We make pool fittings, floating cables and poolside power supplies, and we have our own assembly line and test tank. We want a corded robot that cleans the floors of family pools, to sell with our cable and supply.

1. Volume is 30,000 a year. Aim for a works cost under 75 euros, without cable and supply.
2. It cleans floors up to 28 m² in water up to 2 m deep and on slopes up to 35 degrees. It turns back at walls and finds fresh floor with no help from the user.
3. It keeps back debris over 0.2 mm and holds at least 1.2 litres. The owner empties and rinses it without tools. Dirt stays inside when the robot is lifted out.
4. It passes over drain covers 10 mm high.
5. Our supply gives 24 V DC and up to 4 A; the pump motor is to be rated 50 W. Our two-core cable is 8 mm across and comes down from the surface. Its outer plug, 19 mm across, is already fitted.
6. Everything electrical is IP68. All parts live in chlorinated water, and the outside also in sun. Whatever must stay dry can be leak-tested before the rest is built round it.
7. Parked, it measures at most 450 mm long, 420 mm wide and 330 mm high, without cable. It weighs at most 5.5 kg dry.
8. One hand lifts it out full of water, with 100 N on the grip. A corner takes a 300 N knock against a wall.
9. With the robot closed, no finger, a child's included, reaches a turning pump part (ISO 13857).
10. It goes together by hand with common hand tools, small presses and adhesives. Our service desk changes the pump's wear parts with hand tools.

## Design

**What the pool asks**

The hard case is the slope. I trim the robot to about 3 N under water, so 35 degrees pulls it back with 3 × sin 35° = 1.7 N. Brushes add an estimated 0.2 N. Out of the water the load is 100 N at the handle, or 25 N per wheel when it is set down full.

**1. Moving without grip: a water jet**

Driven wheels would need a friction coefficient of tan 35° = 0.70 on wet tile. Extra weight doesn't help, because pull and grip rise together. They would also need a drive motor beside the pump. I let the pump's outflow push the robot on free wheels: one motor does both jobs, which serves the cost aim.

**2. Going both ways: one motor, two propellers**

A single propeller with a diverter valve needs an actuator. Instead, a brushed 24 V, 50 W motor lies along the travel with a propeller on each end, and reversing it reverses the robot. The outflow opens a flap at one nozzle while suction shuts the other. The price is a second set of shaft seals.

- The motor gives 0.12 Nm at 2,800 rpm; propellers and seals take an estimated 0.1 Nm. At 50 W it draws 2.1 A of the supply's 4 A.
- I estimate 8 m³/h. Through a 52 mm bore that is 2.2 kg/s at 1.05 m/s, or 2.3 N.
- The nozzle's tilted face and the open flap turn the jet upward, by 15 to 35 degrees. That leaves 2.2 to 1.9 N along the floor and presses the robot down with 0.6 to 1.3 N.

**3. Finding fresh floor: a rear axle that swings**

A steered nozzle would need another sealed drive. One end of the rear axle slides in a slot instead, so the axle swings 2 degrees at each reversal. The robot runs straight one way and on a curve of 256 / tan 2° = 7.3 m the other. The nozzle rings also turn by hand to trim the path.

**4. Feeling the wall: a fin and a magnet**

A bumper switch needs a sealed plunger. A clear polycarbonate fin lies back in the flow and rights itself when the robot stops. A magnet on its rocker then comes before a Hall sensor inside the dry pod, so nothing passes through the wall. The steel weight is 4.56 cm³, or 32 g under water. At 41 mm below the pin it gives 9 mNm at 45 degrees, less what the blade takes. A keeper under the hub takes knocks off the 4 mm pin.

**5. Keeping the dirt: filter below, sealed deck above**

Water enters through two mouths of 120 × 22 mm at about 0.42 m/s. It rises through a 180 µm mesh into a deck, whose two risers feed the ducts. Only this path is under suction. The rest of the shell is merely flooded, so its vents and seams need no seals.

Rubber doors fall shut on the mouths when the pump stops. Meshed gates in the bin's ends let the water out on lifting; suction keeps their flaps shut in use. Two PP latches open the tray by finger.

**6. Keeping water out: a pod of its own**

Motor and board (88 × 63 mm) sit in an ABS pod that is closed and leak-tested before the shell goes on. Flat gaskets would rely on screws in plastic that creeps. Radial O-rings don't: the 88 × 3 ring is squeezed from 3 to 2.3 mm, or 23%. At 2 m the water presses each cap inward with about 120 N.

Each shaft end runs through two greased lip seals in a nickel-plated brass end shield, which also leads heat to the water. The shaft steps from 8 mm at the bearings to 7 at the seals and 6 at the propeller, so nothing scratches the seals' track on assembly. A wave washer preloads the two 608 bearings, so the rotor stays put on reversal.

The cable enters through an M16 gland under a spiral relief. The narrowest opening that must pass over the plug is 22.8 mm, in the cable nut. Supply and motor leads have different sockets, so they can't be swapped.

**7. Staying down and upright**

Two foam floats above the deck displace about 1.3 litres. Two steel bars of 180 × 25 × 6 mm, 0.43 kg together, lie lower down, in the tray's two ends. Vents let air out as the robot sinks.

**8. Wheels, rollers and knocks**

PP wheels of 120 mm turn on acetal bushes, lubricated by the water. The 8 mm axles of 316 see 25 N × 22 mm, which is 26 MPa at their 6 mm clip grooves. Lying rollers at the corners meet a wall ahead. Their posts are 10 mm thick: 300 N acting 4 mm above the supporting ribs gives 12 MPa.

**9. Fingers**

Bars behind each flap leave slots under 8 mm, for which ISO 13857 asks 40 mm for children. The blades keep 40 mm, the propeller's screw head only 39.

Owners may forget to unplug the robot when they empty it, and with the tray off a hand can reach the ducts' inlet slots, about 6 mm from the blades. Slots of 6 mm would need 20 mm there for children. At 4 mm ISO 13857 asks only 2 mm, for children too. Six such slots, parted by 1.2 mm ribs, fit over the riser and are together as wide as four 6 mm ones, though their extra edges may cost a little flow.

**Making it at 30,000 a year**

- **Injection moulding for the plastic pieces.** Walls have 1 degree of draft, ribs and bores mostly 0.55, and edges where mould halves shut on each other 3.5. Inside corners are rounded by about half the wall.
- **Plastics by place.** ASA for shell, handle and nozzle rings in the sun; ABS for tray, deck and pod; PP where parts flex or are welded to mesh; glass-filled PP for propellers and cable nut.
- **Shell.** Slides form the two spouts and the latch windows.
- **Pod neck and cable nut.** The M36 × 2 threads are cut on the lathe after moulding.
- **Metal.** Axles are turned, pivot pins headed, ballast sawn, and end shields forged and then turned.
- **Rubber flaps.** Die-cut from 1.5 mm EPDM.
- **Bought.** Motor kit, bearings, seals, gland, mesh, brushes, magnet and screws.

**Assembly**

1. Fit doors, brushes, gates, ballast, rollers, latches, axles and wheels to the tray, then lay in the filter.
2. Close the motor with its bearings, shields and seals.
3. Fit gland, lead and front cap to the pod. Slide in motor and board, plug in both leads at the open rear end, close it and leak-test it. Pin on the fin's rocker.
4. Lift the pod into the shell, turn on the cable nut, and screw pod and keeper fast. Fit the handle.
5. Fit ducts and propellers through the spouts, then snap on the nozzle rings with their flaps.
6. Lay in the floats, screw on the deck, click in the fin, and latch the shell to the tray.

For service, a nozzle ring is prised off. Behind it the propeller, the duct and then the lip seals come out through the spout, with the pod still closed.

**Check against the brief**

The changes named below aren't in the model yet: it still has the 52 mm nozzles with their present propellers (point 2), the 8 mm axles (point 8) and the 39 mm at the guards (point 9).

1. **Cost:** not costed; parts and labour must be added up against the 75 euros. The single motor, the unpowered steering and the moulded pieces serve it.
2. **28 m² and turning back:** to be tested. On a steep slope the fin hangs off the robot's own upright, so its signal is weaker. Going down 35 degrees it swings only 45 − 35 = 10 degrees on stopping, so turning back by time as well has to be worked out.
   **35 degrees:** missed with a loaded bin. Empty, 1.9 to 2.2 N stands against 1.9 N plus the cable's drag: not shown. Debris weighing 3 N under water asks another 1.7 N. Before release the jet must therefore push with more than 1.9 + 1.7 = 3.6 N along the floor, with the cable's drag on top. Narrower nozzles, with propellers to match, have to be worked out within the motor's 0.12 Nm and tested on the slope with a loaded bin, and may cost flow.
3. **Filtering:** met, 180 µm. **Bin:** met, about 1.5 litres. **Emptying without tools:** met. **Dirt kept on lifting:** to be tested.
4. **Drain covers:** clearance met on a flat floor, with 12 mm under the tray; only the wheels and soft tufts reach lower. Climbing a 10 mm edge with a loaded bin takes 3 × 0.66 = 2 N for an axle and 0.2 N for the brushes. The present jet has nothing to spare, so this needs the stronger one of point 2.
5. **Supply, cable and plug:** met.
6. **IP68:** to be tested. The lip seals are wear parts, and their shaft track is polished, not hardened; if it wears, it needs a hardened sleeve. **Leak test first:** met. **Chlorine:** not shown; it attacks acetal, so bushes and rollers must pass a soak test or change material. **Sun:** to be tested for the outer parts that aren't ASA, such as tray, wheels, latches, fin and flaps.
7. **Size:** met, 397 × 376 × 296 mm; 422 mm long with a flap open, 380 mm wide with the rear axle swung. **Mass:** estimated 4.6 kg, to be weighed.
8. **100 N lift:** to be tested on handle and latches. **300 N knock:** the post holds, with 12 MPa against ABS's yield at about 40; roller and tray are to be tested, and so are the wheels, which meet a wall first at the side or when it stands more than about 12 degrees askew. Their axles miss it: 300 N × 22 mm gives 311 MPa at the clip groove, and annealed 316 yields at about 205. They must be thicker.
9. **Fingers:** missed by 1 mm when closed, at the propeller's screw; the guard must move out or the head be sunk. With the tray off, the ducts' 4 mm slots keep the distance, but whether their thin ribs give way to a pushing finger is to be tested. The robot must still be unplugged before it is opened.
10. **Hand assembly:** met if filter and gates arrive with their mesh welded on. **Service:** met for propellers and lip seals; for bearings and motor the pod must be taken out and opened.

The thinnest margin is buoyancy. With only about 3 N of weight under water, 0.2 litres of trapped air would take 2 N of it. It must be weighed under water and the floats trimmed to suit.

design.py (build123d, millimetres) builds the pieces and their assembly, and ends with product, the parts list, where each made piece names the folder of its shop programs. Its other words: bodies: what moves as one, the first standing still; joins: how the copies of a body hold; joints: a tree, each at 0 in the pose drawn; holds_by: the pair that keeps a setting, or hand, or load; flexible: thin and springy; stops: copies that meet at the end of a range; rolls: how it runs on the floor; cables: drawn only; order: each copy with the way it comes from, and how far; show: about six seconds of the product at work; along: threaded on before the wire is fixed; limbs: a latch, tab or flap that bends as part of its piece; yearly: how many are made in a year; spec: the ratings, loads, sizes and flows of such a product; drives: what moves each axis. Part 1 of 3:

FILE: design.py
"""Corded water-jet pool floor cleaner. x along the axles, y along the travel, z up."""
import functools
import math

from build123d import *


# ---------------------------------------------------------------- general
WALL = 2.5
DRAFT, FINE_DRAFT, SHUT_DRAFT = 1.0, 0.55, 3.5  # on walls; on ribs and in bores; on edges along which a mould's halves shut on each other
COVE = WALL / 2  # the radius of inside corners between walls
PILOT_D, CLEAR_D, BOSS_D = 2.9, 3.9, 7  # for 3.5 mm thread-forming screws
WASHER_T = 1.2  # ISO 7093 M5
PIN_D, PIN_L, PIN_HEAD = 4, 42, (7, 1.5)  # the pivot pins of the fin and the nose rollers
SIDES, ENDS = (1, -1), (-1, 1)  # right and left; front and rear
CORNERS = [(side, end) for end in ENDS for side in SIDES]

# ---------------------------------------------------------------- wheels and axles
WHEEL_R, WHEEL_W = 60, 34
AXLE_Y, WHEEL_X = 128, 154  # half the wheelbase; the wheel's inner face
WHEEL_TURN = {-1: 61, 1: 45}  # where a spoke stands on the front and the rear wheels
TREAD_GROOVES, GROOVE_W, GROOVE_DEPTH, GROOVE_LAP, TREAD_CROWN = 50, 2.0, 1.2, 1.5, 1.8
SPOKES, SPOKE_GAP, WINDOW_R, WINDOW_WALL = 5, 5.0, 49.5, 2.2
WEB_Z, HUB_R, HUB_L, CAP_R, CAP_TOP = 12, 8.5, 20, 11, 30.5
AXLE_D, BUSH_D, BUSH_BORE, BUSH_FLANGE = 8, 12, 8.2, 3
BUSH_WAIST = (HUB_L - BUSH_FLANGE) / 2  # the bore is drafted both ways from here
AXLE_END = WHEEL_X + HUB_L + 0.4
AXLE_THREAD, AXLE_THREAD_L, AXLE_DRILL_L = 5, 12, 16  # M5
CLIP_X, CLIP_GROOVE_D, CLIP_GROOVE_W = 146.5, 6, 0.75  # DIN 6799 size 6
AXLE_HOLE, AXLE_SWING, RIM_GAP = 8.2, 2, 1  # the rear axle swings in a slot, and the rims stand back for it
CAP_LUG_ARC, CAP_LUG_WINDOW_R = 26, 10  # five lugs keep a hub cap, each over a window in the web

# ---------------------------------------------------------------- shell
SEAM, NOSE_SEAM, SEAM_BEND = 59.5, 65, (76, 118)  # the seam rises across each nose
SHELL_X, ARCH_ROUND = 152, 10  # the open edge of the wheel arches, and the rounding of its feet
# Side profiles of the skin: x, then (y, z) from the middle to the nose. The skin is smoothed over them; the last three give the shoulder its crease.
PROFILES = [
    (0, [(0, 187), (25, 186), (46, 182), (64, 176), (80, 170), (97, 162), (113, 154), (129, 137), (144, 114), (154, 92), (161, 71), (188, 73), (193, 62), (193, 40)]),
    (30, [(0, 185), (25, 184), (46, 180), (64, 174), (80, 168), (97, 161), (113, 152), (129, 135), (144, 113), (155, 92), (164, 73), (188, 73), (193, 62), (193, 40)]),
    (58, [(0, 176), (25, 175), (46, 170), (64, 164), (80, 158), (96, 149), (112, 137), (128, 123), (144, 108), (158, 93), (172, 80), (188, 74), (193, 62), (193, 40)]),
    (78, [(0, 160), (25, 159), (46, 155), (62, 150), (78, 144), (94, 137), (110, 129), (127, 119), (144, 107), (159, 95), (173, 84), (188, 75), (193, 62), (193, 40)]),
    (95, [(0, 147), (25, 146), (46, 143), (62, 139), (76, 136), (92, 132), (110, 127), (128, 121), (147, 112), (163, 101), (177, 89), (188, 76), (192, 61), (193, 40)]),
    (101, [(0, 140), (25, 139), (46, 137), (62, 134), (76, 132), (92, 129), (109, 126), (128, 123), (148, 115), (164, 104), (178, 91), (188, 76), (192, 60), (193, 40)]),
    (105, [(0, 138), (25, 137), (46, 135), (62, 133), (76, 131), (92, 129), (109, 128), (128, 126), (149, 119), (166, 107), (180, 93), (189, 77), (192, 60), (193, 40)]),
    (110, [(0, 140), (25, 139), (46, 137), (64, 135), (80, 134), (94, 133), (108, 132), (128, 132), (150, 127), (169, 115), (183, 98), (191, 78), (193, 60), (192, 40)]),
]
# Further out the waist falls away between the arches: x, the waist's height, the arch's height and reach about its axle.
ARCHES = [(119, 126, 69, 63), (126, 111, 68.5, 63), (130, 92, 68, 63), (132, 72, 67.5, 63), (133, 50, 67.5, 63), (137, 36, 67, 63), (146, 36, 65.5, 63), (156, 36, 63.5, 59)]
STEP, PANEL_DRAFT = 2, 1.3  # the band stands on the skin, and the crown on the band
BAND = [(37, 177, 55), (78.5, 121, 110)]  # in plan: corners and their radii
CROWN = [(21, 104, 80), (64.5, 86, 32)]
SPOUT_R, SPOUT_Y, SPOUT_Z, SPOUT_TILT = 41, 157, 116, 15
NUT_SEAT_Z, NUT_SEAT_R, COLLAR_Z = 186, 24.6, 190.5
STUD_Y, STUD_SEAT_Z = 83, 170
FIN_X, FIN_PIVOT_Z, FIN_SWING = 87.5, 146, 45
POCKET_X, POCKET_Y, POCKET_Z = (77, 97), (15, 19.5), (138, 168)  # half widths at its foot and its head
POCKET_WALL, POCKET_SLOT, HUB_NOTCH, STOP_X = 2, 13, 10.2, (81.2, 83.7)  # the rocker comes up through its floor
KEEPER, KEEPER_Z, KEEPER_SCREW_Y, KEEPER_PAD, KEEPER_GAP = (14, 62, 8), POCKET_Z[0] - POCKET_WALL, 25, (11, 10), 0.5  # a channel under that floor
VENTS, VENT_Y, VENT_PITCH, VENT_W, VENT_ROWS = 5, -42, 4.6, 2, ((46, 58), (65, 72.5))
EAR_X, EAR_Y, EAR_Z, EAR_T, EAR_BOSS_TOP = 54, 18.5, 154, 3, 176  # the pod hangs here
FLOAT_X, FLOAT_BOSS_Y, FLOAT_TOP, FLOAT_WEB, FLOAT_BOSS_TOP = 86, 72, 117, 6, 138
FLOAT_SIZE, FLOAT_OFFSET, FLOAT_BOTTOM = (58, 244), 5, 68  # they trim the robot to about 3 N under water
TONGUE_X, TONGUE_Y, TONGUE_Z, CATCH_Y, CATCH_Z = (128.2, 130.2), 26, 46, 15, (53, 58.5)

# ---------------------------------------------------------------- tray
FLOOR_Z = 12
TRAY_X, WAIST_X, RECESS_X, RECESS_Y, RECESS_ROUND = 150.5, 132.5, 127.9, 44, 1.5
BILGE_R, BILGE_Z, NOSE_Y, ARCH_Y = 66, 67, 126, 130.5  # the tray rounds off about these centres
CHEEK_GAP = 0.5  # between the shell and the walls that close its arches
SCOOP_X, SCOOP_Z, SCOOP_DEPTH = 92, 46, 1.5
ROLLER_R, ROLLER_GAP = 15, 0.6
GUIDE_X, GUIDE_Y, GUIDE_Z, GUIDE_W = 127, 183.5, 50.6, 8.1  # lying rollers that run along a wall
NOSE_ROLLER, NOSE_ROLLER_W = (114, 175.2, 30.6), 6  # standing rollers that lift the nose over a drain
GUIDE_POST_D, GUIDE_POST_Z, WELL_WALL, ROLLER_PIN_X = 10, 58, 1.6, 150.15  # the posts take 300 N from a wall
BIN_X, BIN_Y, BIN_Z = 102, 111, 52  # the wall that carries the filter
MOUTH, INTAKE_Y, INTAKE_Z = (120, 22), 51, 28
DRAIN_Y, DRAIN_SLOTS, DRAIN_SLOT, DRAIN_PITCH = 140, 12, (6, 22), 10  # open slots in the floor, outside the bin
GATE_X, GATE_T, GATE_Z, GATE_LAP, GATE_GROOVE_TOP = 70, 2, FLOOR_Z + WALL - 1, 3.5, 45  # a gate slides into each end of the bin
GATE_WINDOWS, GATE_WINDOW, GATE_PITCH, GATE_WINDOW_Z = 4, (27, 12), 30, 23
GATE_SCREW_Z, GATE_MESH, DRAIN_FLAP = 38.5, (124, 16), (130, 30.5)
DOOR, DOOR_T, DOOR_SCREW_X, DOOR_REACH, BAR = (130, 43), 1.5, 45, 21, (126, 10, 3)
DOOR_EDGE, DOOR_ROOT = 7, 6.5  # from its screws to its fixed edge and to where it bends
DOOR_SLOTS, DOOR_SLOT_W = [(-62, -52), (-38, 38), (52, 62)], 3  # they leave it a limp hinge
SPIGOT_D, DOOR_GRIP = 6.4, 1.25  # the bar's screws clamp its spigots, and the rubber only to this thickness
DOOR_OPEN, DRAIN_OPEN = 45, 30  # under suction; under the water's weight when it is lifted
BALLAST, BALLAST_Y, BALLAST_Z, BALLAST_SCREW_X = (180, 25, 6), 160, 36, 72
BRUSH_Y, BRUSH_Z, BRUSH_SCREW_X, BRUSH_BACK = 13, 19, 30, (104, 14, 4)  # between the intakes, sunk in the floor with their screws
TUFT_D = 1.6  # slim tufts leave the robot's weight under water on its wheels
LATCH_Y, LATCH_Z, LATCH_X, LATCH_SCREW = 38, 23, TONGUE_X[1], (119, 11)
LATCH_WEB_Z, LATCH_WEB, LATCH_BARB, LATCH_PLAY = 40, (44, 1.3), 2, 0.5
LATCH_TAIL = 6  # the web runs on this far behind its screws

# ---------------------------------------------------------------- pump
PUMP_Z = 117.7  # the ducts' bores meet their slanted flanges in the middle
POD_R, POD_Y, POD_SCREW_R, POD_SCREW_ANGLE, POD_BOSS_L = 46, 56, 50.5, 20, 13.5
POD_RING, RING_SEAT_R, RING_SEAT_L, MOUTH_R = (88, 3), 46.3, 3.8, 48.8  # the O-ring is squeezed 23% between the cap's spigot and the pod's mouth
CAP_T, CAP_SPIGOT_L = 3, 8
NECK_D, NECK_PITCH, NECK_BORE, NECK_TOP = 36, 2, 29.5, 201
GLAND_D, GLAND_PITCH, GLAND_AF, GLAND_NUT_T, GLAND_WASHER = 16, 1.5, 19, 3, (22, 1.5, 1.2)  # M16 x 1.5, EN 62444; the washer's size, free and squeezed
GLAND_FLOOR = (PUMP_Z + 41.5, PUMP_Z + 44.5)
MOTOR_R, MOTOR_BORE, MOTOR_Y, MOTOR_SCREW_R = 26, 23.5, 46, 20.5
MOTOR_PAD, MOTOR_PAD_GAP = (28, 3), 2  # a sponge ring at each end takes up what motor and pod differ in length
SHAFT_D, TRACK_D, TRACK_Y, STUB_D, SHAFT_END, SHAFT_FLAT = 8, 7, (53, 102), 6, 122, 2.5  # it steps down, so that neither bearing nor flat touches where the lips run
STUB_THREAD, STUB_THREAD_L = 3, 8
BEARING_D, BEARING_SEAT, BEARING_W, BEARING_Y = 22, 22.01, 7, 43.5  # 608 in an H7 seat
WAVE_GAP, WAVE_WASHER = 1, (17, 21.6, 0.25)  # a wave washer behind the front outer ring preloads the pair by more than the propellers' thrust
SHIM_BORE = 16  # a DIN 988 shim fills that gap behind the rear outer ring, and locates the rotor
SEAL_D, SEAL_W, SEALS = 16, 7, 2  # DIN 3760 7 x 16 x 7
SHIELD_Y, SHIELD_NOSE_R, SHIELD_END, SHIELD_WEB_D = 50, 14, 69, 12
SHIELD_GROOVE, SHIELD_RING = (59.5, 63), (24, 2.5)
DUCT_R, DUCT_FOOT, DUCT_SCREW_X, DUCT_PLATE = 27.2, 70, 21.5, 3
INLET_SLOTS, INLET_SLOT_W, INLET_RIB, INLET_KEEL_X, INLET_KEEL_W, INLET_DROP = 6, 4, 1.2, 10, 2, 3  # slots up to 4 keep fingers from the blades when the tray is off (ISO 13857)
DUCT_SPIGOT = 3  # the duct's pilot on the end shield
CAP_NOSE = DUCT_FOOT - DUCT_SPIGOT - 0.8  # the end cap stands back from that pilot, clear of its gate's vestige
DUCT_EYE, COOLING_R = 12, (9, 13.9)  # the water reaches the end shield through windows between these radii
PROP_R, PROP_Y, PROP_HUB_R, PROP_PITCH, BLADES, BLADE_ARC = 26, 106, 6, 40, 3, 96
BLADE_Z, BLADE_T, BLADE_EDGE, BLADE_STEPS = PROP_Y + 3.5, 2, 0.9, 8
BOARD, BOARD_T, BOARD_X, RAIL_LAP = (88, 63), 1.6, 28, 4
SUPPLY_SOCKET, MOTOR_SOCKET = (9, 3.96, 13.4), (-15, 2.5, 9.2)  # JST VH and JST XH on the board's rear edge: height over its middle, pitch, pins to mouth; neither takes the other's plug
LEAD_PITCH, CRIMP_L = 2.5, 7.2  # the two cores of a lead lie side by side, and end in their plug's crimps this far from the socket's pins

# ---------------------------------------------------------------- deck between filter and ducts
DECK_FOOT, DECK_Z, DECK_T, DECK_RIB_X, DECK_RIB_Y = BIN_Z + WALL + 0.6, FLOAT_BOTTOM, 2, (20, 60), 66
DECK_COVE, DECK_ROUND = DECK_T / 2, 1.5  # its inside and outside corners
DECK_CORD, DECK_GROOVE, BIN_CORNER = 4, (4.6, 2.4), 8  # the sponge cord is squeezed 40%, and 28% once the latches' play is taken up
RISER_X, RISER_GAP, TOWER_D = 42, 0.15, 16

# ---------------------------------------------------------------- nozzles
RING_R, RING_CREST, RING_L, RING_BORE, RING_SILL, FLUTES, FLUTE_TILT = 42.2, 2.5, 13.5, 26, -21, 30, 13
FLANGE_R, FLANGE_T, NOZZLE_SEAL, SKIRT_GROOVE = 35.5, (3.5, 6.5), (60, 3), 9.5  # the duct's end inside the ring
FINGERS, FINGER_ARC, FINGER_BARB = 4, 13, 0.4  # snap fingers in the ring's skirt: about 70 N on and 170 N off
GUARD_BARS, GUARD_PITCH, GUARD_W = 5, 8.7, 1.6  # slots under 8, 40 from the propeller (ISO 13857)
FLAP_R, FLAP_T, FLAP_SEAT, FLAP_OPEN, HEEL_R, HEEL_REACH = 30.5, 2, 11, 70, 1.2, 4.6
HINGE_HEAD, HINGE_PIN_D, HINGE_PIN_L, KNUCKLE_HOLE_L = (6.6, 9), 4, 8, 16
HINGE_V, HINGE_T, KNUCKLE_R, KNUCKLE_X, KNUCKLE_PLAY = -26, 14.8, 3.6, 17, 0.3

# ---------------------------------------------------------------- handle, cable entry, fin
HANDLE = [(0, 220), (30, 217), (58, 206.5), (STUD_Y, 188), (105, 165)]
HANDLE_T, HANDLE_HALF, HANDLE_EYE, HANDLE_END, HANDLE_HOLE = 3.2, 17.5, 23, 99, 26
HANDLE_TIP_Z = 168  # a flat under each end leaves no feather edge
HANDLE_RIB_X, HANDLE_RIB_Z, HANDLE_RIB_R = 10, 212, 150  # two ribs and a collar stiffen it from below
STUD_SLOPE, STUD_HEAD, STUD_SINK = 42, (9, 7), 1.4
STUD_D, STUD_FLOOR, STUD_FOOT, STUD_GRIP = 8.2, STUD_SEAT_Z + WALL, STUD_SEAT_Z + 6, 0.4  # each stud is a soft plug over one of the handle's screws
NUT_R, NUT_RIBS, NUT_TOP, NUT_LID_Z = 22, 26, 207, NECK_TOP + 2.4
CABLE_D, CABLE_TOP, RELIEF_TOP, SPIRAL_Z, SPIRAL_PITCH, SPIRAL_TURNS = 8, 323, 276, 226, 7.6, 5
RELIEF_FLANGE_R = 16.5
FIN_T, FIN_EDGE_X, FIN_RIB_Z, FIN_RIB_PITCH = 1.6, 44, 208.5, 14.3
FIN_RIBS = [(77, 96), (54, 104), (47, 111), (47, 118), (47, 110), (47, 94)]
SOCKET, SOCKET_TOP, STEM, STEM_L = (14, 9.5), 170, (10, 4.2), 16
PRONG, PRONG_SLIT, PRONG_BARB, PRONG_Z = 1.6, (1.6, 13), 0.6, 156.7  # the stem clicks into its socket, and a pen presses the barb free
PIVOT_X, ROCKER_HUB_R, ROCKER_FOOT_R, HUB_COVE = (45, 45 + PIN_L), 4.6, 5.6, 0.9
ARM_X, ARM_HALF, MAGNET_DROP, WEIGHT_DROP, WEIGHT = (57, 60), 6, 20, 41, (22, 12)
MAGNET_X, WEIGHT_X, CUP_X, CUP_COVE = 48.5, 49.5, (47, 47.5), 0.7  # the weight lies on a pad in its cup, inside a rounded gutter that takes the spare epoxy


# ================================================================ features
def sin(angle):
    return math.sin(math.radians(angle))


def cos(angle):
    return math.cos(math.radians(angle))


def lean(height, angle=DRAFT):
    return height * math.tan(math.radians(angle))


def level(z, x=0, y=0):
    return Plane((x, y, z), x_dir=(1, 0, 0), z_dir=(0, 0, 1))


def under(z, x=0, y=0):
    return Plane((x, y, z), x_dir=(1, 0, 0), z_dir=(0, 0, -1))


def across(x, y=0, z=0, way=1):
    """A plane that faces along x; its sketches are in (y, z) for way 1."""
    return Plane((x, y, z), x_dir=(0, way, 0), z_dir=(way, 0, 0))


def along(y, x=0, z=0, way=-1):
    """A plane that faces along y; its sketches are in (x, z) for way -1."""
    return Plane((x, y, z), x_dir=(-way, 0, 0), z_dir=(0, way, 0))


def outline(corners, plane=Plane.XY):
    """A sketch through the corners; a third number rounds that corner."""
    with BuildSketch(plane) as sketch:
        Polygon(*[c[:2] for c in corners], align=None)
        for c in corners:
            if len(c) > 2:
                fillet(sketch.vertices().sort_by_distance((*c[:2], 0))[0], c[2])
    return sketch.sketch


def quartered(corners):
    """The whole outline from its first quarter, given from the y axis to the x axis."""
    half = corners + [(c[0], -c[1], *c[2:]) for c in corners[::-1] if c[1]]
    return half + [(-c[0], *c[1:]) for c in half[::-1] if c[0]]


def lathe(corners, plane=Plane.XY, mode=Mode.ADD, arc=360):
    """Revolves (radius, height) corners about the plane's normal."""
    section = outline(corners, Plane(plane.origin, x_dir=plane.x_dir, z_dir=-plane.y_dir))
    return revolve(section, Axis(plane.origin, plane.z_dir), arc, mode=mode)


def pad(corners, plane, length, mode=Mode.ADD, taper=0):
    return extrude(outline(corners, plane), length, dir=plane.z_dir, taper=taper, mode=mode)


def post(plane, d, height, mode=Mode.ADD, draft=DRAFT):
    """A round boss or hole of diameter d at the plane; it narrows by the draft."""
    return lathe([(0, 0), (d / 2, 0), (d / 2 - lean(height, draft), height), (0, height)], plane, mode)


def block(plane, width, depth, height, mode=Mode.ADD, draft=DRAFT, corner=0):
    """A rib, pad or pocket of width x depth at the plane; it narrows by the draft."""
    ends = []
    for rise in (0, height):
        less = lean(rise, draft)
        rounding = [corner - less] if corner else []
        ends.append(outline(quartered([(width / 2 - less, depth / 2 - less, *rounding)]), plane.offset(rise)))
    return loft(ends, ruled=True, mode=mode)


def pilot(plane, depth, mode=Mode.SUBTRACT):
    """A thread-forming screw's hole, with its lead-in."""
    r = PILOT_D / 2
    return lathe([(0, 0), (r + 0.4, 0), (r, 0.6), (r - lean(depth, FINE_DRAFT), depth), (0, depth)], plane, mode)


def edges_at(part, z, x=(-math.inf, math.inf), y=(-math.inf, math.inf)):
    """The edges that lie level at this height, with their middles between the limits."""
    level_edges = part.edges().filter_by(lambda e: all(abs((e @ t).Z - z) < 0.01 for t in (0, 0.3, 1)))
    return level_edges.filter_by_position(Axis.X, *x).filter_by_position(Axis.Y, *y)


def four(x, y):
    return [(s * x, t * y) for s in SIDES for t in SIDES]


def mouth(end):
    """The slanted end of a spout: x across, y up its face, z out along the jet."""
    return Plane((0, end * SPOUT_Y, SPOUT_Z), x_dir=(-end, 0, 0), z_dir=(0, end * cos(SPOUT_TILT), sin(SPOUT_TILT)))


# ================================================================ shell
def arch_profile(x, waist, high, reach):
    foot = math.degrees(math.acos(min((waist - WHEEL_R) / high, 0.95)))
    spot = lambda a, swell: (AXLE_Y + swell * reach * sin(a), WHEEL_R + swell * high * cos(a))
    y = min(spot(-min(foot, 90), 1)[0], 100)
    inner = [spot(-foot * share, 1.02) for share in (0.68, 0.34)]
    return x, [(0, waist), (25, waist), (y - 16, waist), (y - 5, waist), (y, waist), *inner, *(spot(a, 1.015) for a in (0, 20, 40, 58, 75, 90, 108))]


def faired(row):
    """Twice as many points, on the cubic B-spline that the row controls."""
    cut = [row[0], *(p for a, b, c in zip(row, row[1:], row[2:]) for p in ((a + b) / 2, (a + b * 6 + c) / 8)), (row[-2] + row[-1]) / 2, row[-1]]
    return [cut[0], *((a + b * 4 + c) / 6 for a, b, c in zip(cut, cut[1:], cut[2:])), cut[-1]]


@functools.cache
def skin_rows():
    half = PROFILES + [arch_profile(*a) for a in ARCHES]
    rows = [(-x, p) for x, p in half[:0:-1]] + half
    rows = [faired([Vector(x, -y, z) for y, z in p[:0:-1]] + [Vector(x, y, z) for y, z in p]) for x, p in rows]
    return [list(row) for row in zip(*(faired(list(column)) for column in zip(*rows)))]


def under_skin(body, lift):
    """What is left of the body under the skin's rear right quarter, with the skin moved outward by lift."""
    rows = skin_rows()
    near = lambda items, k: (items[k - 1], items[min(k + 1, len(items) - 1)])

    def moved(i, j):
        (left, right), (back, fore) = near(rows, i), near(rows[i], j)
        return rows[i][j] + (right[j] - left[j]).cross(fore - back).normalized() * lift

    over, onward = list(range(len(rows) // 2 - 6, len(rows))), range(len(rows[0]) // 2 - 4, len(rows[0]))
    sections = [Wire([Edge.make_spline([moved(i, j) for i in over], parameters=over)]) for j in onward]
    parts = body.solid().split(Shell.make_loft(sections).face(), Keep.ALL)
    return min(parts, key=lambda part: max(v.Z for v in part.vertices()))


def under_seam(lift=0.0, reach=260):
    """All that lies under the seam between shell and tray."""
    (x0, x1), low, high = SEAM_BEND, SEAM + lift, NOSE_SEAM + lift
    with BuildSketch(Plane.XZ) as side:
        with BuildLine():
            Polyline((-x1, low), (-reach, low), (-reach, -reach), (reach, -reach), (reach, low), (x1, low))
            Line((-x0, high), (x0, high))
            for s in SIDES:
                Spline((s * x0, high), (s * x1, low), tangents=[(s, 0), (s, 0)])
        make_face()
    return extrude(side.sketch, reach, both=True, mode=Mode.PRIVATE)


def quarter_room(past=0.0):
    """The space of the rear right quarter, reaching this far past the middle planes."""
    return block(level(0, 125 - past, 125 - past), 250, 250, 250, Mode.PRIVATE, 0)


def whole(quarter):
    """Shell and tray are symmetric both ways."""
    with BuildPart() as body:
        add(quarter)
        add(quarter_room(), mode=Mode.INTERSECT)
        mirror(about=Plane.YZ)
        mirror(about=Plane.XZ)
    return body.part


def panel(plan, inset, past):
    """A quarter of the upright, drafted body that gives the band or the crown its outline."""
    (x0, y0, r0), (x1, y1, r1) = plan
    half = math.atan2(y0 - y1, x1 - x0) / 2
    ends = []
    for z in (NOSE_SEAM + 1, 200):
        less = inset + lean(z - NOSE_SEAM, PANEL_DRAFT)
        corners = [(x0 - less * math.tan(half), y0 - less, r0 - less), (x1 - less, y1 - less * math.tan(math.pi / 4 - half), r1 - less)]
        ends.append(outline([(-past, -past), (-past, y0 - less), *corners, (x1 - less, -past)], level(z)))
    return loft(ends, ruled=True, mode=Mode.PRIVATE)


def skin(depth):
    """A quarter of the shell's body with its band and crown, or what is left of it this far under the surface."""
    with BuildPart() as blank:
        block(level(SEAM - 3), 2 * SHELL_X + depth, 440, 150)
        add(quarter_room(8 + depth), mode=Mode.INTERSECT)
        add(under_seam(-depth), mode=Mode.SUBTRACT)
    with BuildPart() as body:
        add(under_skin(blank.part, -depth))
        add(under_skin(panel(BAND, depth, 6 + depth), STEP - depth))
        add(under_skin(panel(CROWN, depth, 4 + depth), 2 * STEP - depth))
    return body.part


def spout():
    with BuildPart() as hood:
        post(along(108, 0, SPOUT_Z, 1), 2 * SPOUT_R + 1, 70, draft=0.6)
        split(bisect_by=mouth(1), keep=Keep.BOTTOM)
    return hood.part


def spout_bore(end):
    return post(along(end * 230, 0, SPOUT_Z, -end), 2 * (SPOUT_R - WALL) + 1.2, 125, Mode.PRIVATE, 0.6)


def fin_pocket(grow, foot=POCKET_Z[0]):
    flare = (POCKET_Y[1] - POCKET_Y[0]) / (POCKET_Z[1] - POCKET_Z[0])
    ends = [outline(quartered([((POCKET_X[1] - POCKET_X[0]) / 2 + grow + lean(z - POCKET_Z[0]), POCKET_Y[0] + grow + flare * (z - POCKET_Z[0]))]), level(z, sum(POCKET_X) / 2)) for z in (foot, POCKET_Z[1])]
    return loft(ends, ruled=True, mode=Mode.PRIVATE)


def fin_stops():
    """Two ramps in the pocket, on which the socket's sides come to lie."""
    foot, ramp = FIN_PIVOT_Z - SOCKET[1] / 2 / sin(FIN_SWING), POCKET_Y[1] + 1
    rise = lambda y: foot + y * cos(FIN_SWING) / sin(FIN_SWING)
    with BuildPart() as stops:
        for t in SIDES:
            y = POCKET_SLOT / 2
            pad([(t * y, POCKET_Z[0] - 1), (t * ramp, POCKET_Z[0] - 1), (t * ramp, rise(ramp)), (t * (y + 0.2), rise(y + 0.2))], across(STOP_X[0] - 1), STOP_X[1] - STOP_X[0] + 2)
        block(level(POCKET_Z[0] - 1, sum(STOP_X) / 2), STOP_X[1] - STOP_X[0], 60, 30, Mode.INTERSECT, FINE_DRAFT)
    return stops.part


def hub_notch():
    """The rocker's hub passes the pocket's inner wall here, and bears on it when the fin is knocked."""
    r, low = HUB_NOTCH / 2, POCKET_Z[0] - 2 * POCKET_WALL
    foot, head = r + lean(FIN_PIVOT_Z - low, SHUT_DRAFT), r - lean(r, SHUT_DRAFT)
    return pad([(-foot, low), (foot, low), (head, FIN_PIVOT_Z + r, r - 0.2), (-head, FIN_PIVOT_Z + r, r - 0.2)], across(POCKET_X[0] - 2 * POCKET_WALL), 3 * POCKET_WALL, Mode.PRIVATE)


def shell_bosses():
    """What stands inside a quarter of the shell."""
    ear, foam = level(EAR_Z, EAR_X, EAR_Y), level(FLOAT_TOP - FLOAT_WEB, FLOAT_X, FLOAT_BOSS_Y)
    with BuildPart() as bosses:
        post(level(NUT_SEAT_Z - WALL), 2 * (NUT_SEAT_R + WALL), 12, draft=-DRAFT)
        post(level(STUD_SEAT_Z - WALL, 0, STUD_Y), 19, 14, draft=-DRAFT)
        post(level(STUD_SEAT_Z - 13.5, 0, STUD_Y), BOSS_D, 12, draft=-DRAFT)
        post(ear, BOSS_D, 26, draft=-0.6)
        pilot(ear, EAR_BOSS_TOP - EAR_Z)
        post(foam, BOSS_D, 40, draft=-0.6)
        block(foam.offset(FLOAT_WEB), 1.3, 60, 40, draft=-FINE_DRAFT)
        pilot(foam, FLOAT_BOSS_TOP - FLOAT_TOP + FLOAT_WEB)
    return bosses.part


def shell_seats():
    """The seats of the cable nut and of the handle."""
    with BuildPart() as cuts:
        post(level(NUT_SEAT_Z), 2 * NUT_SEAT_R, 15, draft=-2)
        post(level(NUT_SEAT_Z - 5), NECK_D + 0.6, 6, draft=-DRAFT)
        post(level(STUD_SEAT_Z, 0, STUD_Y), 14.4, 16, draft=-DRAFT)
        pilot(under(STUD_SEAT_Z, 0, STUD_Y), 11.5, Mode.ADD)
    return cuts.part


def shell_tongue():
    """The strip under the rim that a latch hooks into."""
    x0, x1 = TONGUE_X
    with BuildPart() as tongue:
        pad([(x0 + 0.2, TONGUE_Z), (x1 - 0.8, TONGUE_Z), (x1, TONGUE_Z + 2), (x1, SEAM + 0.5), (x1 + 0.8, SEAM + 0.5), (x0 + 0.3, 90), (x0 - 0.3, 90)], along(TONGUE_Y + 1), 2 * TONGUE_Y + 2)
        block(level(TONGUE_Z, x0), 20, 2 * TONGUE_Y, 45, Mode.INTERSECT, -DRAFT)
        block(across(x0 - 1, 0, sum(CATCH_Z) / 2), 2 * CATCH_Y, CATCH_Z[1] - CATCH_Z[0], 5, Mode.SUBTRACT, 0)
    return tongue.part


def arch_feet():
    """What rounds off the corners between the seam and an arch's open edge."""
    x, z = SHELL_X + 0.5, SEAM - 0.3
    with BuildSketch(Plane.XZ) as corner:
        with BuildLine():
            RadiusArc((x - ARCH_ROUND, z), (x, z + ARCH_ROUND), -1.2 * ARCH_ROUND)
            Polyline((x, z + ARCH_ROUND), (x + 5, z + ARCH_ROUND), (x + 5, z - 5), (x - ARCH_ROUND, z - 5), (x - ARCH_ROUND, z))
        make_face()
    return extrude(corner.sketch, 240, both=True, mode=Mode.PRIVATE)


def vents():
    """Slots that let the air out as the robot sinks."""
    return [block(level(152, (x0 + x1) / 2, VENT_Y + k * VENT_PITCH), x1 - x0, VENT_W - 0.4, 32, Mode.PRIVATE, -0.6) for x0, x1 in VENT_ROWS for k in range(VENTS)]


@functools.cache
def make_shell():
    with BuildPart() as room:
        add(skin(WALL))
        add(shell_bosses(), mode=Mode.SUBTRACT)
    with BuildPart() as quarter:
        add(skin(0))
        add(spout())
        add(quarter_room(3), mode=Mode.INTERSECT)
        fillet(quarter.faces().filter_by(GeomType.CONE).edges().sort_by(SortBy.LENGTH)[-1], COVE)  # the spout's root
        post(level(NUT_SEAT_Z - 1), 2 * (NUT_SEAT_R + 2), COLLAR_Z - NUT_SEAT_Z + 1, draft=3)
        add([room.part, shell_seats(), spout_bore(1), arch_feet()], mode=Mode.SUBTRACT)
        add(shell_tongue())
    with BuildPart() as pocket:
        add(fin_pocket(0))
        add(fin_stops(), mode=Mode.SUBTRACT)
        block(under(POCKET_Z[0], sum(POCKET_X) / 2), POCKET_X[1] - POCKET_X[0] - 2, POCKET_SLOT - 0.2, POCKET_WALL + 1, draft=0)
    with BuildPart() as shell:
        add(whole(quarter.part))
        add(under_skin(fin_pocket(POCKET_WALL, POCKET_Z[0] - POCKET_WALL), -0.2))
        for t in SIDES:  # the keeper's bosses
            foot = level(KEEPER_Z, FIN_X, t * KEEPER_SCREW_Y)
            add(under_skin(post(foot, BOSS_D, 30, Mode.PRIVATE, -0.6), -1))
            pilot(foot, 11.3)
        add([pocket.part, hub_notch(), *vents()], mode=Mode.SUBTRACT)
    return shell.part


def keeper_hollow():
    """The inside of the keeper's channel and of its pad."""
    top = FIN_PIVOT_Z - ROCKER_FOOT_R - KEEPER_GAP
    with BuildPart() as hollow:
        block(under(KEEPER_Z - WALL, FIN_X), KEEPER[0] - 4, KEEPER[1] - 4, KEEPER[2] - WALL, draft=-DRAFT, corner=2)
        block(under(top - 2, FIN_X), KEEPER_PAD[0] - 4, KEEPER_PAD[1] - 4, top - KEEPER_Z + WALL - 2, draft=-DRAFT, corner=1)
    return hollow.part


def make_fin_keeper():
    """Its pad stands just under the rocker's outer end, and takes a knock on the fin off the pin."""
    top = FIN_PIVOT_Z - ROCKER_FOOT_R - KEEPER_GAP
    with BuildPart() as keeper:
        block(under(KEEPER_Z, FIN_X), *KEEPER, draft=-DRAFT, corner=4)
        block(under(top, FIN_X), *KEEPER_PAD, top - KEEPER_Z, draft=-DRAFT, corner=2)
        add(keeper_hollow(), mode=Mode.SUBTRACT)
        for t in SIDES:
            post(under(KEEPER_Z, FIN_X, t * KEEPER_SCREW_Y), CLEAR_D, WALL, Mode.SUBTRACT, -DRAFT)
    return keeper.part


# ================================================================ tray
def tub(depth, top):
    """The tray's body, or what is left of it this far under the surface."""
    radius, levels = BILGE_R - depth, []
    first, last = (math.asin((BILGE_Z - z) / radius) for z in (top, FLOOR_Z + depth))
    for k in range(7):
        turn = first + (last - first) * k / 6
        z, out = BILGE_Z - radius * math.sin(turn), radius * math.cos(turn)
        less = depth + lean(SEAM - z)
        levels.append(outline([
            (-5 - depth, -5 - depth), (-5 - depth, NOSE_Y + out), (TRAY_X - less, NOSE_Y + out, 9 - depth), (TRAY_X - less, ARCH_Y - out, 8 - depth), (WAIST_X - less, ARCH_Y - out, 6 + depth),
            (WAIST_X - less, RECESS_Y + less + 1, RECESS_ROUND), (RECESS_X - less, RECESS_Y + less, RECESS_ROUND), (RECESS_X - less, -5 - depth)], level(z)))
    return loft(levels, mode=Mode.PRIVATE)


def scoop(depth):
    """The arched recess under each nose."""
    half = SCOOP_X + 3 * depth
    with BuildPart() as cut:
        with BuildSketch(along(NOSE_Y, way=1)):
            with BuildLine():
                ThreePointArc((-half, FLOOR_Z - 1), (0, SCOOP_Z + depth), (half, FLOOR_Z - 1))
                Line((half, FLOOR_Z - 1), (-half, FLOOR_Z - 1))
            make_face()
        extrude(amount=BILGE_R + 5)
        post(across(-TRAY_X, NOSE_Y, BILGE_Z), 2 * (BILGE_R - SCOOP_DEPTH - depth), 2 * TRAY_X, Mode.SUBTRACT, 0)
    return cut.part


def latch_pocket(grow):
    """Its ceiling follows the draft of the latch's web."""
    with BuildPart() as pocket:
        block(level(FLOOR_Z - 1, LATCH_SCREW[0] + 4), 24 + 2 * grow, LATCH_WEB[0] + 6 + 2 * grow, 34, corner=2 + grow)
        split(bisect_by=Plane((LATCH_X, 0, LATCH_WEB_Z + grow), z_dir=(-sin(FINE_DRAFT), 0, cos(FINE_DRAFT))), keep=Keep.BOTTOM)
        fillet(pocket.faces().sort_by(Axis.Z)[-1].edges(), COVE + grow / 2)
    return pocket.part


def cheek():
    """It follows the inside of an arch, and carries the axle."""
    return under_skin(block(level(SEAM, TRAY_X - WALL / 2, AXLE_Y), WALL, 140, 72, Mode.PRIVATE, FINE_DRAFT), -WALL - CHEEK_GAP)


def roller_well(grow):
    """The closed recess in which a nose roller turns, open downward."""
    (x, y, z), r = NOSE_ROLLER, ROLLER_R + ROLLER_GAP + grow
    with BuildPart() as well:
        with BuildSketch(across(x, y, z)):
            with BuildLine():
                ThreePointArc((r, 0), (0, r), (-r, 0))
                Polyline((-r, 0), (-r - lean(z), -z), (r + lean(z), -z), (r, 0))
            make_face()
        extrude(amount=NOSE_ROLLER_W + grow, both=True)
        block(level(0, x, y), NOSE_ROLLER_W + 0.8 + 2 * (grow + lean(z, FINE_DRAFT)), 60, 60, Mode.INTERSECT, FINE_DRAFT)
    return well.part


def guide_notch():
    return post(level(GUIDE_Z - 0.3, GUIDE_X, GUIDE_Y), 2 * (ROLLER_R + ROLLER_GAP), 14, Mode.PRIVATE, -SHUT_DRAFT)


def roller_pin_hole():
    x, y, z = NOSE_ROLLER
    return post(across(ROLLER_PIN_X - PIN_L - 1, y, z), PIN_D - 0.05, 100, Mode.PRIVATE, 0)


def brush_channel(grow):
    """The recess in the floor that takes a brush's back and its screws."""
    with BuildPart() as channel:
        block(under(BRUSH_Z + grow, 0, BRUSH_Y), BRUSH_BACK[0] + 0.8 + 2 * grow, BRUSH_BACK[1] + 0.8 + 2 * grow, BRUSH_Z + grow - FLOOR_Z, draft=-DRAFT, corner=3.4 + grow)
        fillet(edges_at(channel, BRUSH_Z + grow), COVE + grow / 2)
    return channel.part


def gate_notch():
    """The gap in an end of the bin, and the groove round it in which a gate stands."""
    with BuildPart() as notch:
        block(level(FLOOR_Z + WALL, 0, BIN_Y), 2 * (GATE_X - GATE_LAP), 12, BIN_Z, draft=-FINE_DRAFT)
        block(level(GATE_Z, 0, BIN_Y), 2 * GATE_X + 0.4, GATE_T + 0.2, BIN_Z, draft=-FINE_DRAFT)
    return notch.part


def axle_slot():
    """The rear axle's right end slides here while its left end rocks in a plain hole. The knock at a wall and the wheel's drag move it to the
    trailing end, so that the robot runs straight one way and on a curve of 7 m the other, and takes a new lane each time."""
    travel = lean(2 * TRAY_X, AXLE_SWING)
    with BuildSketch(across(TRAY_X - 3, AXLE_Y + travel / 2, WHEEL_R)) as slot:
        SlotCenterToCenter(travel - (AXLE_HOLE - AXLE_D), AXLE_HOLE)
    return extrude(slot.sketch, 60, mode=Mode.PRIVATE)


def tray_screws():
    """Where the screws of a quarter go into the tray from above, and from below."""
    shelf = LATCH_WEB_Z - 0.2
    from_above = [(DOOR_SCREW_X, INTAKE_Y - DOOR_REACH, INTAKE_Z), (BALLAST_SCREW_X, BALLAST_Y, BALLAST_Z)]
    from_below = [(BRUSH_SCREW_X, BRUSH_Y, BRUSH_Z), (*LATCH_SCREW, shelf)]
    return from_above, from_below


@functools.cache
def make_tray():
    floor, (from_above, from_below) = FLOOR_Z + WALL, tray_screws()
    with BuildPart() as inside:
        block(under(BIN_Z), 2 * BIN_X + 1.8, 2 * BIN_Y + 1.8, BIN_Z - FLOOR_Z, draft=-FINE_DRAFT, corner=9)
        block(under(BIN_Z), 2 * BIN_X - 1.8, 2 * BIN_Y - 1.8, BIN_Z - FLOOR_Z, Mode.SUBTRACT, FINE_DRAFT, 7.2)
        block(under(GATE_GROOVE_TOP, GATE_X - 0.5, BIN_Y), 6.4, 6.2, GATE_GROOVE_TOP - FLOOR_Z, draft=-FINE_DRAFT)
        add(gate_notch(), mode=Mode.SUBTRACT)
        block(under(INTAKE_Z, 0, INTAKE_Y), MOUTH[0] + 4, MOUTH[1] + 4, INTAKE_Z - FLOOR_Z, draft=-DRAFT, corner=6)
        block(under(INTAKE_Z, 0, INTAKE_Y - DOOR_REACH), BAR[0], 1.6, INTAKE_Z - FLOOR_Z, draft=-DRAFT)
        for x, y, z in from_above:
            post(under(z, x, y), BOSS_D, z - FLOOR_Z, draft=-DRAFT)
        for x, y, z in from_below:
            post(under(z + 14.5, x, y), BOSS_D, 14.5, draft=-DRAFT)
        post(under(GUIDE_POST_Z, GUIDE_X, GUIDE_Y), GUIDE_POST_D, 32, draft=-FINE_DRAFT)
        block(under(GUIDE_Z - 0.05, GUIDE_X, GUIDE_Y), 15, 1.3, 15, draft=-FINE_DRAFT)
        block(under(GUIDE_Z - 0.05, GUIDE_X, GUIDE_Y - 8), 1.4, 12, 32, draft=-FINE_DRAFT)
        pilot(under(GUIDE_POST_Z, GUIDE_X, GUIDE_Y), 23)
        add([latch_pocket(WALL), scoop(WALL), roller_well(WELL_WALL), brush_channel(WALL)])
    with BuildPart() as room:
        add([tub(WALL, NOSE_SEAM + 1), guide_notch()])
        add(inside.part, mode=Mode.SUBTRACT)
        fillet(edges_at(room, floor, (0, BAR[0] / 2 + 1), (0, INTAKE_Y + MOUTH[1])), COVE)  # round the intake, the door's rib and the brush's channel
        fillet(edges_at(room, floor, (GATE_X + 5, BIN_X + 2), (0, BIN_Y + 2)), COVE)  # along the bin's wall
        fillet(edges_at(room, floor, (BIN_X + 2, TRAY_X), (0, AXLE_Y + 10)), COVE)  # round the latch's pocket and along the side
    with BuildPart() as quarter:
        add(tub(0, NOSE_SEAM + 0.5))
        add(under_seam(), mode=Mode.INTERSECT)
        add([room.part, scoop(0), latch_pocket(0), roller_well(0), roller_pin_hole(), brush_channel(0), gate_notch()], mode=Mode.SUBTRACT)
        add(cheek())
        block(under(INTAKE_Z, 0, INTAKE_Y), *MOUTH, INTAKE_Z - FLOOR_Z, Mode.SUBTRACT, -DRAFT, 4)
        for k in range(DRAIN_SLOTS // 2):
            block(under(floor, (k + 0.5) * DRAIN_PITCH, DRAIN_Y), *DRAIN_SLOT, WALL, Mode.SUBTRACT, -DRAFT, 2)
        post(across(TRAY_X - 5, AXLE_Y, WHEEL_R), AXLE_HOLE, 6, Mode.SUBTRACT, 0)
        for x, y, z in from_above:
            pilot(under(z, x, y), min(z - floor, 20.5))
        for x, y, z in from_below:
            pilot(level(z, x, y), 12.8)
    with BuildPart() as tray:
        add(whole(quarter.part))
        add(axle_slot(), mode=Mode.SUBTRACT)
    return tray.part

def make_guide_roller():
    """Cored from below; the washer that keeps it lies in its top."""
    r, bore, top, hub = ROLLER_R, GUIDE_POST_D / 2 + 0.2, GUIDE_W, GUIDE_POST_Z - GUIDE_Z - 0.2
    with BuildPart() as roller:
        lathe([(bore + 0.1, 0), (bore + 1.8, 0), (bore + 1.9, hub - 2), (8.5, hub - 2), (9.5, top - 2.2), (r - 3, top - 2.2, 0.8), (r - 2.8, 0), (r - 0.4, 0, 2), (r, top / 2), (r - 0.4, top, 3),
               (8, top), (7.9, hub), (bore, hub)])
    return roller.part


def make_nose_roller():
    r, bore, half = ROLLER_R, PIN_D / 2 + 0.12, NOSE_ROLLER_W / 2
    side = [(r - 0.1, half, 2.4), (r - 3.4, half), (r - 3.8, 1.3), (bore + 2.2, 1.3), (bore + 2, half + 0.2), (bore + 0.05, half + 0.2)]
    with BuildPart() as roller:
        lathe([(r, 0), *side, (bore, 0), *((c[0], -c[1], *c[2:]) for c in side[::-1])])
    return roller.part


def latch_holes():
    """Closed all round, so that the screws' shanks keep the latch in when the web has crept under their heads."""
    return [post(under(LATCH_WEB_Z, LATCH_SCREW[0], t * LATCH_SCREW[1]), CLEAR_D, 2 * LATCH_WEB[1], Mode.PRIVATE, 0) for t in SIDES]


def make_latch():
    """A rocker on a thin web: 10 N on its lower edge swings the barb out of the shell's tongue, and the tray's weight draws it in. The tray's wall ends its travel."""
    x0, x1, top, barb = LATCH_X, LATCH_X + WALL, SEAM - 0.4, CATCH_Z[0] + LATCH_PLAY
    with BuildPart() as latch:
        pad([(-LATCH_Y, LATCH_Z, 4), (LATCH_Y, LATCH_Z, 4), (LATCH_Y, top, 1.5), (-LATCH_Y, top, 1.5)], across(x0), WALL)
        block(across(x0, 0, LATCH_WEB_Z - LATCH_WEB[1] / 2, -1), *LATCH_WEB, x0 - LATCH_SCREW[0] + LATCH_TAIL, draft=FINE_DRAFT)
        fillet([e for e in latch.edges().filter_by(Axis.Y) if abs(e.center().X - x0) < 0.01 and e.length < LATCH_WEB[0] + 1], 0.6)
        block(across(x0, 0, barb + 0.6, -1), 2 * CATCH_Y - 2, 1.2, LATCH_BARB, draft=0)
        for y in (-12, -6, 0, 6, 12):  # its lead-in
            pad([(x0, barb), (x0 - LATCH_BARB, barb), (x0 - LATCH_BARB, barb + 1.2), (x0, CATCH_Z[1] - 0.3)], along(y + 0.7), 1.4)
        add(latch_holes(), mode=Mode.SUBTRACT)
        for k in range(4):  # grip lines
            block(across(x1, 0, 31 + 6.5 * k, -1), 24 + 2 * k, 2, 0.6, Mode.SUBTRACT, 10)
    return latch.part


def rubber_flap(size):
    """A check valve cut from sheet."""
    with BuildPart() as flap:
        with BuildSketch():
            with Locations((0, size[1] / 2 - DOOR_EDGE)):
                RectangleRounded(*size, 4)
            with Locations(pair(DOOR_SCREW_X)):
                Circle(SPIGOT_D / 2 + 0.05, mode=Mode.SUBTRACT)
            for x0, x1 in DOOR_SLOTS:
                with Locations(((x0 + x1) / 2, DOOR_ROOT)):
                    SlotOverall(x1 - x0, DOOR_SLOT_W, mode=Mode.SUBTRACT)
        extrude(amount=DOOR_T)
    return flap.part


def make_door():
    return rubber_flap(DOOR)


def make_drain_flap():
    return rubber_flap(DRAIN_FLAP)


def make_drain_gate():
    """Mesh inside and a flap outside: suction keeps it shut, and the bin drains through it when the robot is lifted. z = 0 is the flap's seat, y the height."""
    with BuildPart() as gate:
        block(under(0, 0, (GATE_Z + BIN_Z) / 2), 2 * GATE_X, BIN_Z - GATE_Z, GATE_T, corner=1)
        block(under(-GATE_T, 0, GATE_SCREW_Z), 2 * (GATE_X - GATE_LAP) - 2, 1.4, 6)
        for k in range(GATE_WINDOWS):
            block(under(0, (k - (GATE_WINDOWS - 1) / 2) * GATE_PITCH, GATE_WINDOW_Z), *GATE_WINDOW, GATE_T, Mode.SUBTRACT, -DRAFT, 2)
        for s in SIDES:
            post(under(0, s * DOOR_SCREW_X, GATE_SCREW_Z), BOSS_D, 11.2)
            pilot(under(0, s * DOOR_SCREW_X, GATE_SCREW_Z), 9.6)
    return gate.part


def make_drain_mesh():
    with BuildPart() as mesh:
        block(under(-GATE_T, 0, GATE_WINDOW_Z), *GATE_MESH, 0.3, draft=0, corner=2)
    return mesh.part


def make_door_bar():
    with BuildPart() as bar:
        block(Plane.XY, *BAR, draft=2, corner=3)
        for s in SIDES:
            post(under(0, s * DOOR_SCREW_X), SPIGOT_D, DOOR_GRIP, draft=2)
            post(under(BAR[2], s * DOOR_SCREW_X), CLEAR_D, BAR[2] + DOOR_GRIP, Mode.SUBTRACT, -DRAFT)
    return bar.part


def make_ballast():
    with BuildPart() as bar:
        Box(*BALLAST, align=(Align.CENTER, Align.CENTER, Align.MIN))
        with Locations((BALLAST_SCREW_X, 0), (-BALLAST_SCREW_X, 0)):
            Hole(2)
    return bar.part


def make_filter_frame():
    wide, long, cells = 2 * BIN_X + 7, 2 * BIN_Y + 7, (6, 6)
    pitch = ((2 * BIN_X - 14) / cells[0], (2 * BIN_Y - 14) / cells[1])
    with BuildPart() as frame:
        block(under(WALL), wide, long, WALL + 6, draft=-DRAFT, corner=12.5)
        block(under(0), wide - 4.4, long - 4.4, 6, Mode.SUBTRACT, -DRAFT, 10.3)
        with BuildSketch():
            with GridLocations(*pitch, *cells):
                RectangleRounded(pitch[0] - 4, pitch[1] - 4, 3)
        extrude(amount=WALL, mode=Mode.SUBTRACT)
    return frame.part


def make_filter_mesh():
    with BuildPart() as mesh:
        block(under(0), 2 * BIN_X - 4, 2 * BIN_Y - 4, 0.3, draft=0, corner=7)
    return mesh.part


def make_brush():
    """Its soft tufts are 1 longer than the room under them, and are drawn as they sweep the floor."""
    with BuildPart() as brush:
        block(under(0), *BRUSH_BACK, draft=0, corner=3)
        fillet(edges_at(brush, 0), COVE)
        for s in SIDES:
            post(under(0, s * BRUSH_SCREW_X), CLEAR_D, BRUSH_BACK[2], Mode.SUBTRACT, 0)
        with BuildSketch(under(-BRUSH_BACK[2])):
            with Locations([(x, y) for x in range(-48, 49, 6) for y in (-3, 3) if abs(x) != BRUSH_SCREW_X]):
                Circle(TUFT_D / 2)
        extrude(amount=BRUSH_Z - BRUSH_BACK[2])
    return brush.part


def make_float():
    height = FLOAT_TOP - FLOAT_BOTTOM
    with BuildPart() as foam:
        block(level(0, FLOAT_OFFSET), *FLOAT_SIZE, height, draft=1.5, corner=8)
        fillet(foam.edges().group_by(Axis.Z)[-1], 4)
        for t in SIDES:
            post(level(0, 0, t * FLOAT_BOSS_Y), 19, height - FLOAT_WEB, Mode.SUBTRACT, 1.5)
            post(level(height - FLOAT_WEB, 0, t * FLOAT_BOSS_Y), BOSS_D + 0.8, FLOAT_WEB, Mode.SUBTRACT, 1.5)
    return foam.part


# ================================================================ deck, in the product's coordinates.
def bin_outline(out, z, height, mode=Mode.ADD, draft=DRAFT):
    """A body that stands this far outside the middle of the bin's wall."""
    return block(level(z), 2 * (BIN_X + out), 2 * (BIN_Y + out), height, mode, draft, BIN_CORNER + out)


def deck_body(depth):
    """The deck's lid, its two risers and four towers, or what is left of them this far under the surface."""
    skirt, top = -DECK_GROOVE[0] / 2, PUMP_Z - INLET_DROP + DECK_T
    near, far = DUCT_FOOT + 0.3 - lean(top - DECK_Z), BIN_Y + skirt - 2 * DECK_T + 1.2
    with BuildPart() as body:
        bin_outline(skirt - depth, DECK_FOOT, DECK_Z - depth - DECK_FOOT)
        for end in ENDS:
            block(level(DECK_Z - depth, 0, end * (near + far) / 2), 2 * (RISER_X - depth), far - near - 2 * depth, top - DECK_Z, corner=4 - depth)
        for x, y in four(FLOAT_X, FLOAT_BOSS_Y):
            post(level(DECK_Z - depth, x, y), TOWER_D - 2 * depth, FLOAT_TOP - FLOAT_WEB - DECK_Z)
        lid = body.faces().filter_by(Plane.XY).sort_by(Axis.Z)[1]
        rim, roots = (DECK_COVE, DECK_ROUND) if depth else (DECK_ROUND, DECK_COVE)
        fillet([e for wire in lid.inner_wires() for e in wire.edges()], roots)
        fillet(lid.outer_wire().edges(), rim)
        fillet(edges_at(body, top - depth) + edges_at(body, FLOAT_TOP - FLOAT_WEB - depth), rim)
    return body.part


def duct_saddle(end):
    return post(along(end * (DUCT_FOOT - DECK_T), 0, PUMP_Z, end), 2 * (DUCT_R + WALL + RISER_GAP), 50, Mode.PRIVATE, -FINE_DRAFT)


def deck_groove():
    wide, deep = DECK_GROOVE[0], BIN_Z + WALL + DECK_GROOVE[1] - DECK_FOOT
    with BuildPart() as groove:
        bin_outline(wide / 2, DECK_FOOT, deep)
        bin_outline(-wide / 2, DECK_FOOT, deep, Mode.SUBTRACT, -DRAFT)
        fillet(edges_at(groove, DECK_FOOT + deep), DECK_COVE)
    return groove.part


@functools.cache
def make_deck():
    """It shuts on the filter and leads its water up to the ducts, so that the pump draws through the intakes alone and the rest of the shell is only flooded."""
    with BuildPart() as deck:
        bin_outline(DECK_GROOVE[0] / 2 + 1.6, DECK_FOOT, 2 * DECK_T)
        add(deck_body(0))
        fillet(edges_at(deck, DECK_FOOT + 2 * DECK_T, (-BIN_X, BIN_X), (-BIN_Y, BIN_Y)), DECK_COVE)
        add([deck_body(DECK_T), deck_groove(), *(duct_saddle(end) for end in ENDS)], mode=Mode.SUBTRACT)
        for x in (s * x for x in DECK_RIB_X for s in SIDES):  # they hold a clogged filter down
            block(under(DECK_Z - DECK_T, x), 1.5, 2 * DECK_RIB_Y, DECK_Z - DECK_T - DECK_FOOT)
        for x, y in four(FLOAT_X, FLOAT_BOSS_Y):
            post(under(FLOAT_TOP - FLOAT_WEB, x, y), CLEAR_D, DECK_T, Mode.SUBTRACT, -DRAFT)
    return deck.part


def make_deck_cord():
    with BuildPart() as cord:
        with BuildSketch(mode=Mode.PRIVATE) as way:
            RectangleRounded(2 * BIN_X, 2 * BIN_Y, BIN_CORNER)
        path = way.sketch.wire()
        with BuildSketch(Plane(path @ 0, z_dir=path % 0)):
            Circle(DECK_CORD / 2)
        sweep(path=path)
    return cord.part


# ================================================================ wheels: z = 0 is the inner face
def window(inset, z):
    """One of the wheel's three-cornered windows, about +x."""
    half, off = 180 / SPOKES, SPOKE_GAP / 2 + inset
    radius, apex = WINDOW_R - inset, off / sin(half)
    spread = half - math.degrees(math.asin(off / radius))
    with BuildSketch(level(z)) as shape:
        with BuildLine():
            tips = [(radius * cos(spread), t * radius * sin(spread)) for t in SIDES]
            Polyline(tips[0], (apex, 0), tips[1])
            ThreePointArc(tips[1], (radius, 0), tips[0])
        make_face()
        corners = shape.vertices().sort_by(Axis.X)
        fillet(corners[1:], 6.5 - inset)
        fillet(shape.vertices().sort_by(Axis.X)[0], 12 - inset)
    return shape.sketch


def tread_grooves(face):
    """The row of grooves that opens toward the outer (1) or the inner (-1) face; the two rows are staggered."""
    mid, foot = WHEEL_W / 2, WHEEL_R - GROOVE_DEPTH
    ends = [outline([(r, -w / 2), (WHEEL_R + 3, -w / 2), (WHEEL_R + 3, w / 2), (r, w / 2)], level(z)) for r, w, z in ((foot, GROOVE_W - 0.3, mid - face * GROOVE_LAP), (foot - 1.2, GROOVE_W + 0.3, mid + face * (mid + 0.5)))]
    groove = loft(ends, ruled=True, mode=Mode.PRIVATE)
    return [groove.rotate(Axis.Z, (k + face / 4) * 360 / TREAD_GROOVES) for k in range(TREAD_GROOVES)]


def lug_windows():
    """The openings in the web under the hub cap's lugs."""
    catch = WEB_Z + WALL + 1.6
    window = lathe([(CAP_LUG_WINDOW_R - 0.1, WEB_Z), (CAP_R + 0.7, WEB_Z), (CAP_R + 0.6, catch), (CAP_LUG_WINDOW_R, catch)], mode=Mode.PRIVATE, arc=CAP_LUG_ARC)
    return [window.rotate(Axis.Z, (k + 0.5) * 360 / SPOKES - CAP_LUG_ARC / 2) for k in range(SPOKES)]


@functools.cache
def make_wheel():
    web, edge, ring = WEB_Z + WALL, WHEEL_R - TREAD_CROWN, WINDOW_R - 1.2
    with BuildPart() as wheel:
        lathe([(HUB_R, WEB_Z), (ring + 1.9, WEB_Z), (ring + 2.5, WHEEL_W - WALL), (edge - 2.5, WHEEL_W - WALL), (edge - 2, RIM_GAP), (edge, RIM_GAP, 1), (WHEEL_R, WHEEL_W / 2 - 3, 20), (WHEEL_R, WHEEL_W / 2 + 3, 20),
               (edge, WHEEL_W, 2), (ring, WHEEL_W), (ring - 0.5, web), (CAP_R + 2.2, web), (CAP_R + 2.1, web + 4.5), (CAP_R + 0.5, web + 4.5), (CAP_R + 0.4, web), (HUB_R, web)])
        lathe([(BUSH_D / 2 + 0.5, 0), (HUB_R, 0), (HUB_R + 0.3, WEB_Z + 1), (HUB_R, HUB_L), (BUSH_D / 2 - lean(HUB_L - 0.5, FINE_DRAFT), HUB_L), (BUSH_D / 2, 0.5)])
        rim = loft([window(-0.4, web - 1), window(0, WHEEL_W)], ruled=True, mode=Mode.PRIVATE)
        hole = loft([window(WINDOW_WALL + 0.5, WEB_Z), window(WINDOW_WALL, WHEEL_W)], ruled=True, mode=Mode.PRIVATE)
        turns = [(k + 0.5) * 360 / SPOKES for k in range(SPOKES)]
        lug = lathe([(CAP_R + 0.8, web + 1.6), (CAP_R + 0.8, web + 4.2), (CAP_R + 0.55, web + 4.2), (CAP_R - 0.05, web + 2.6), (CAP_R - 0.05, web + 1.6)], mode=Mode.PRIVATE, arc=CAP_LUG_ARC - 4)
        add([rim.rotate(Axis.Z, a) for a in turns] + [lug.rotate(Axis.Z, a + 2 - CAP_LUG_ARC / 2) for a in turns])
        add([hole.rotate(Axis.Z, a) for a in turns] + lug_windows() + tread_grooves(1) + tread_grooves(-1), mode=Mode.SUBTRACT)
    return wheel.part


def cap_slits():
    """They let the hub cap's bead give."""
    return [block(level(WEB_Z + WALL).rotated((0, 0, a)), 2, 3 * CAP_R, 4.4, Mode.PRIVATE, 3) for a in (45, -45)]


def make_hub_cap():
    foot, r = WEB_Z + WALL, CAP_R - 0.2
    with BuildPart() as cap:
        lathe([(r - 1.5, foot), (r, foot), (r + 0.55, foot + 1), (r + 0.55, foot + 1.5), (r, foot + 1.5), (r - 0.2, CAP_TOP - 1, 2), (5, CAP_TOP, 20), (0, CAP_TOP),
               (0, CAP_TOP - 1.8), (r - 1.8, CAP_TOP - 2.4, 1)])
        add(cap_slits(), mode=Mode.SUBTRACT)
        split(bisect_by=across(r), keep=Keep.BOTTOM)  # a flat on the bead takes the gate's vestige
    return cap.part


def make_bush():
    """Its flange keeps it between tray and wheel, so its fit only centres it."""
    r, bore, end = BUSH_D / 2 + 0.035, BUSH_BORE / 2, HUB_L - 0.2
    tip, wide = r - lean(end - 0.6, FINE_DRAFT), bore + lean(end - BUSH_WAIST, FINE_DRAFT)
    with BuildPart() as bush:
        lathe([(wide + 0.4, -BUSH_FLANGE), (HUB_R - 0.1, -BUSH_FLANGE), (HUB_R, 0), (r, 0), (tip, end - 0.6), (tip - 0.4, end), (wide, end), (bore, BUSH_WAIST), (wide, 0.4 - BUSH_FLANGE)])
    return bush.part
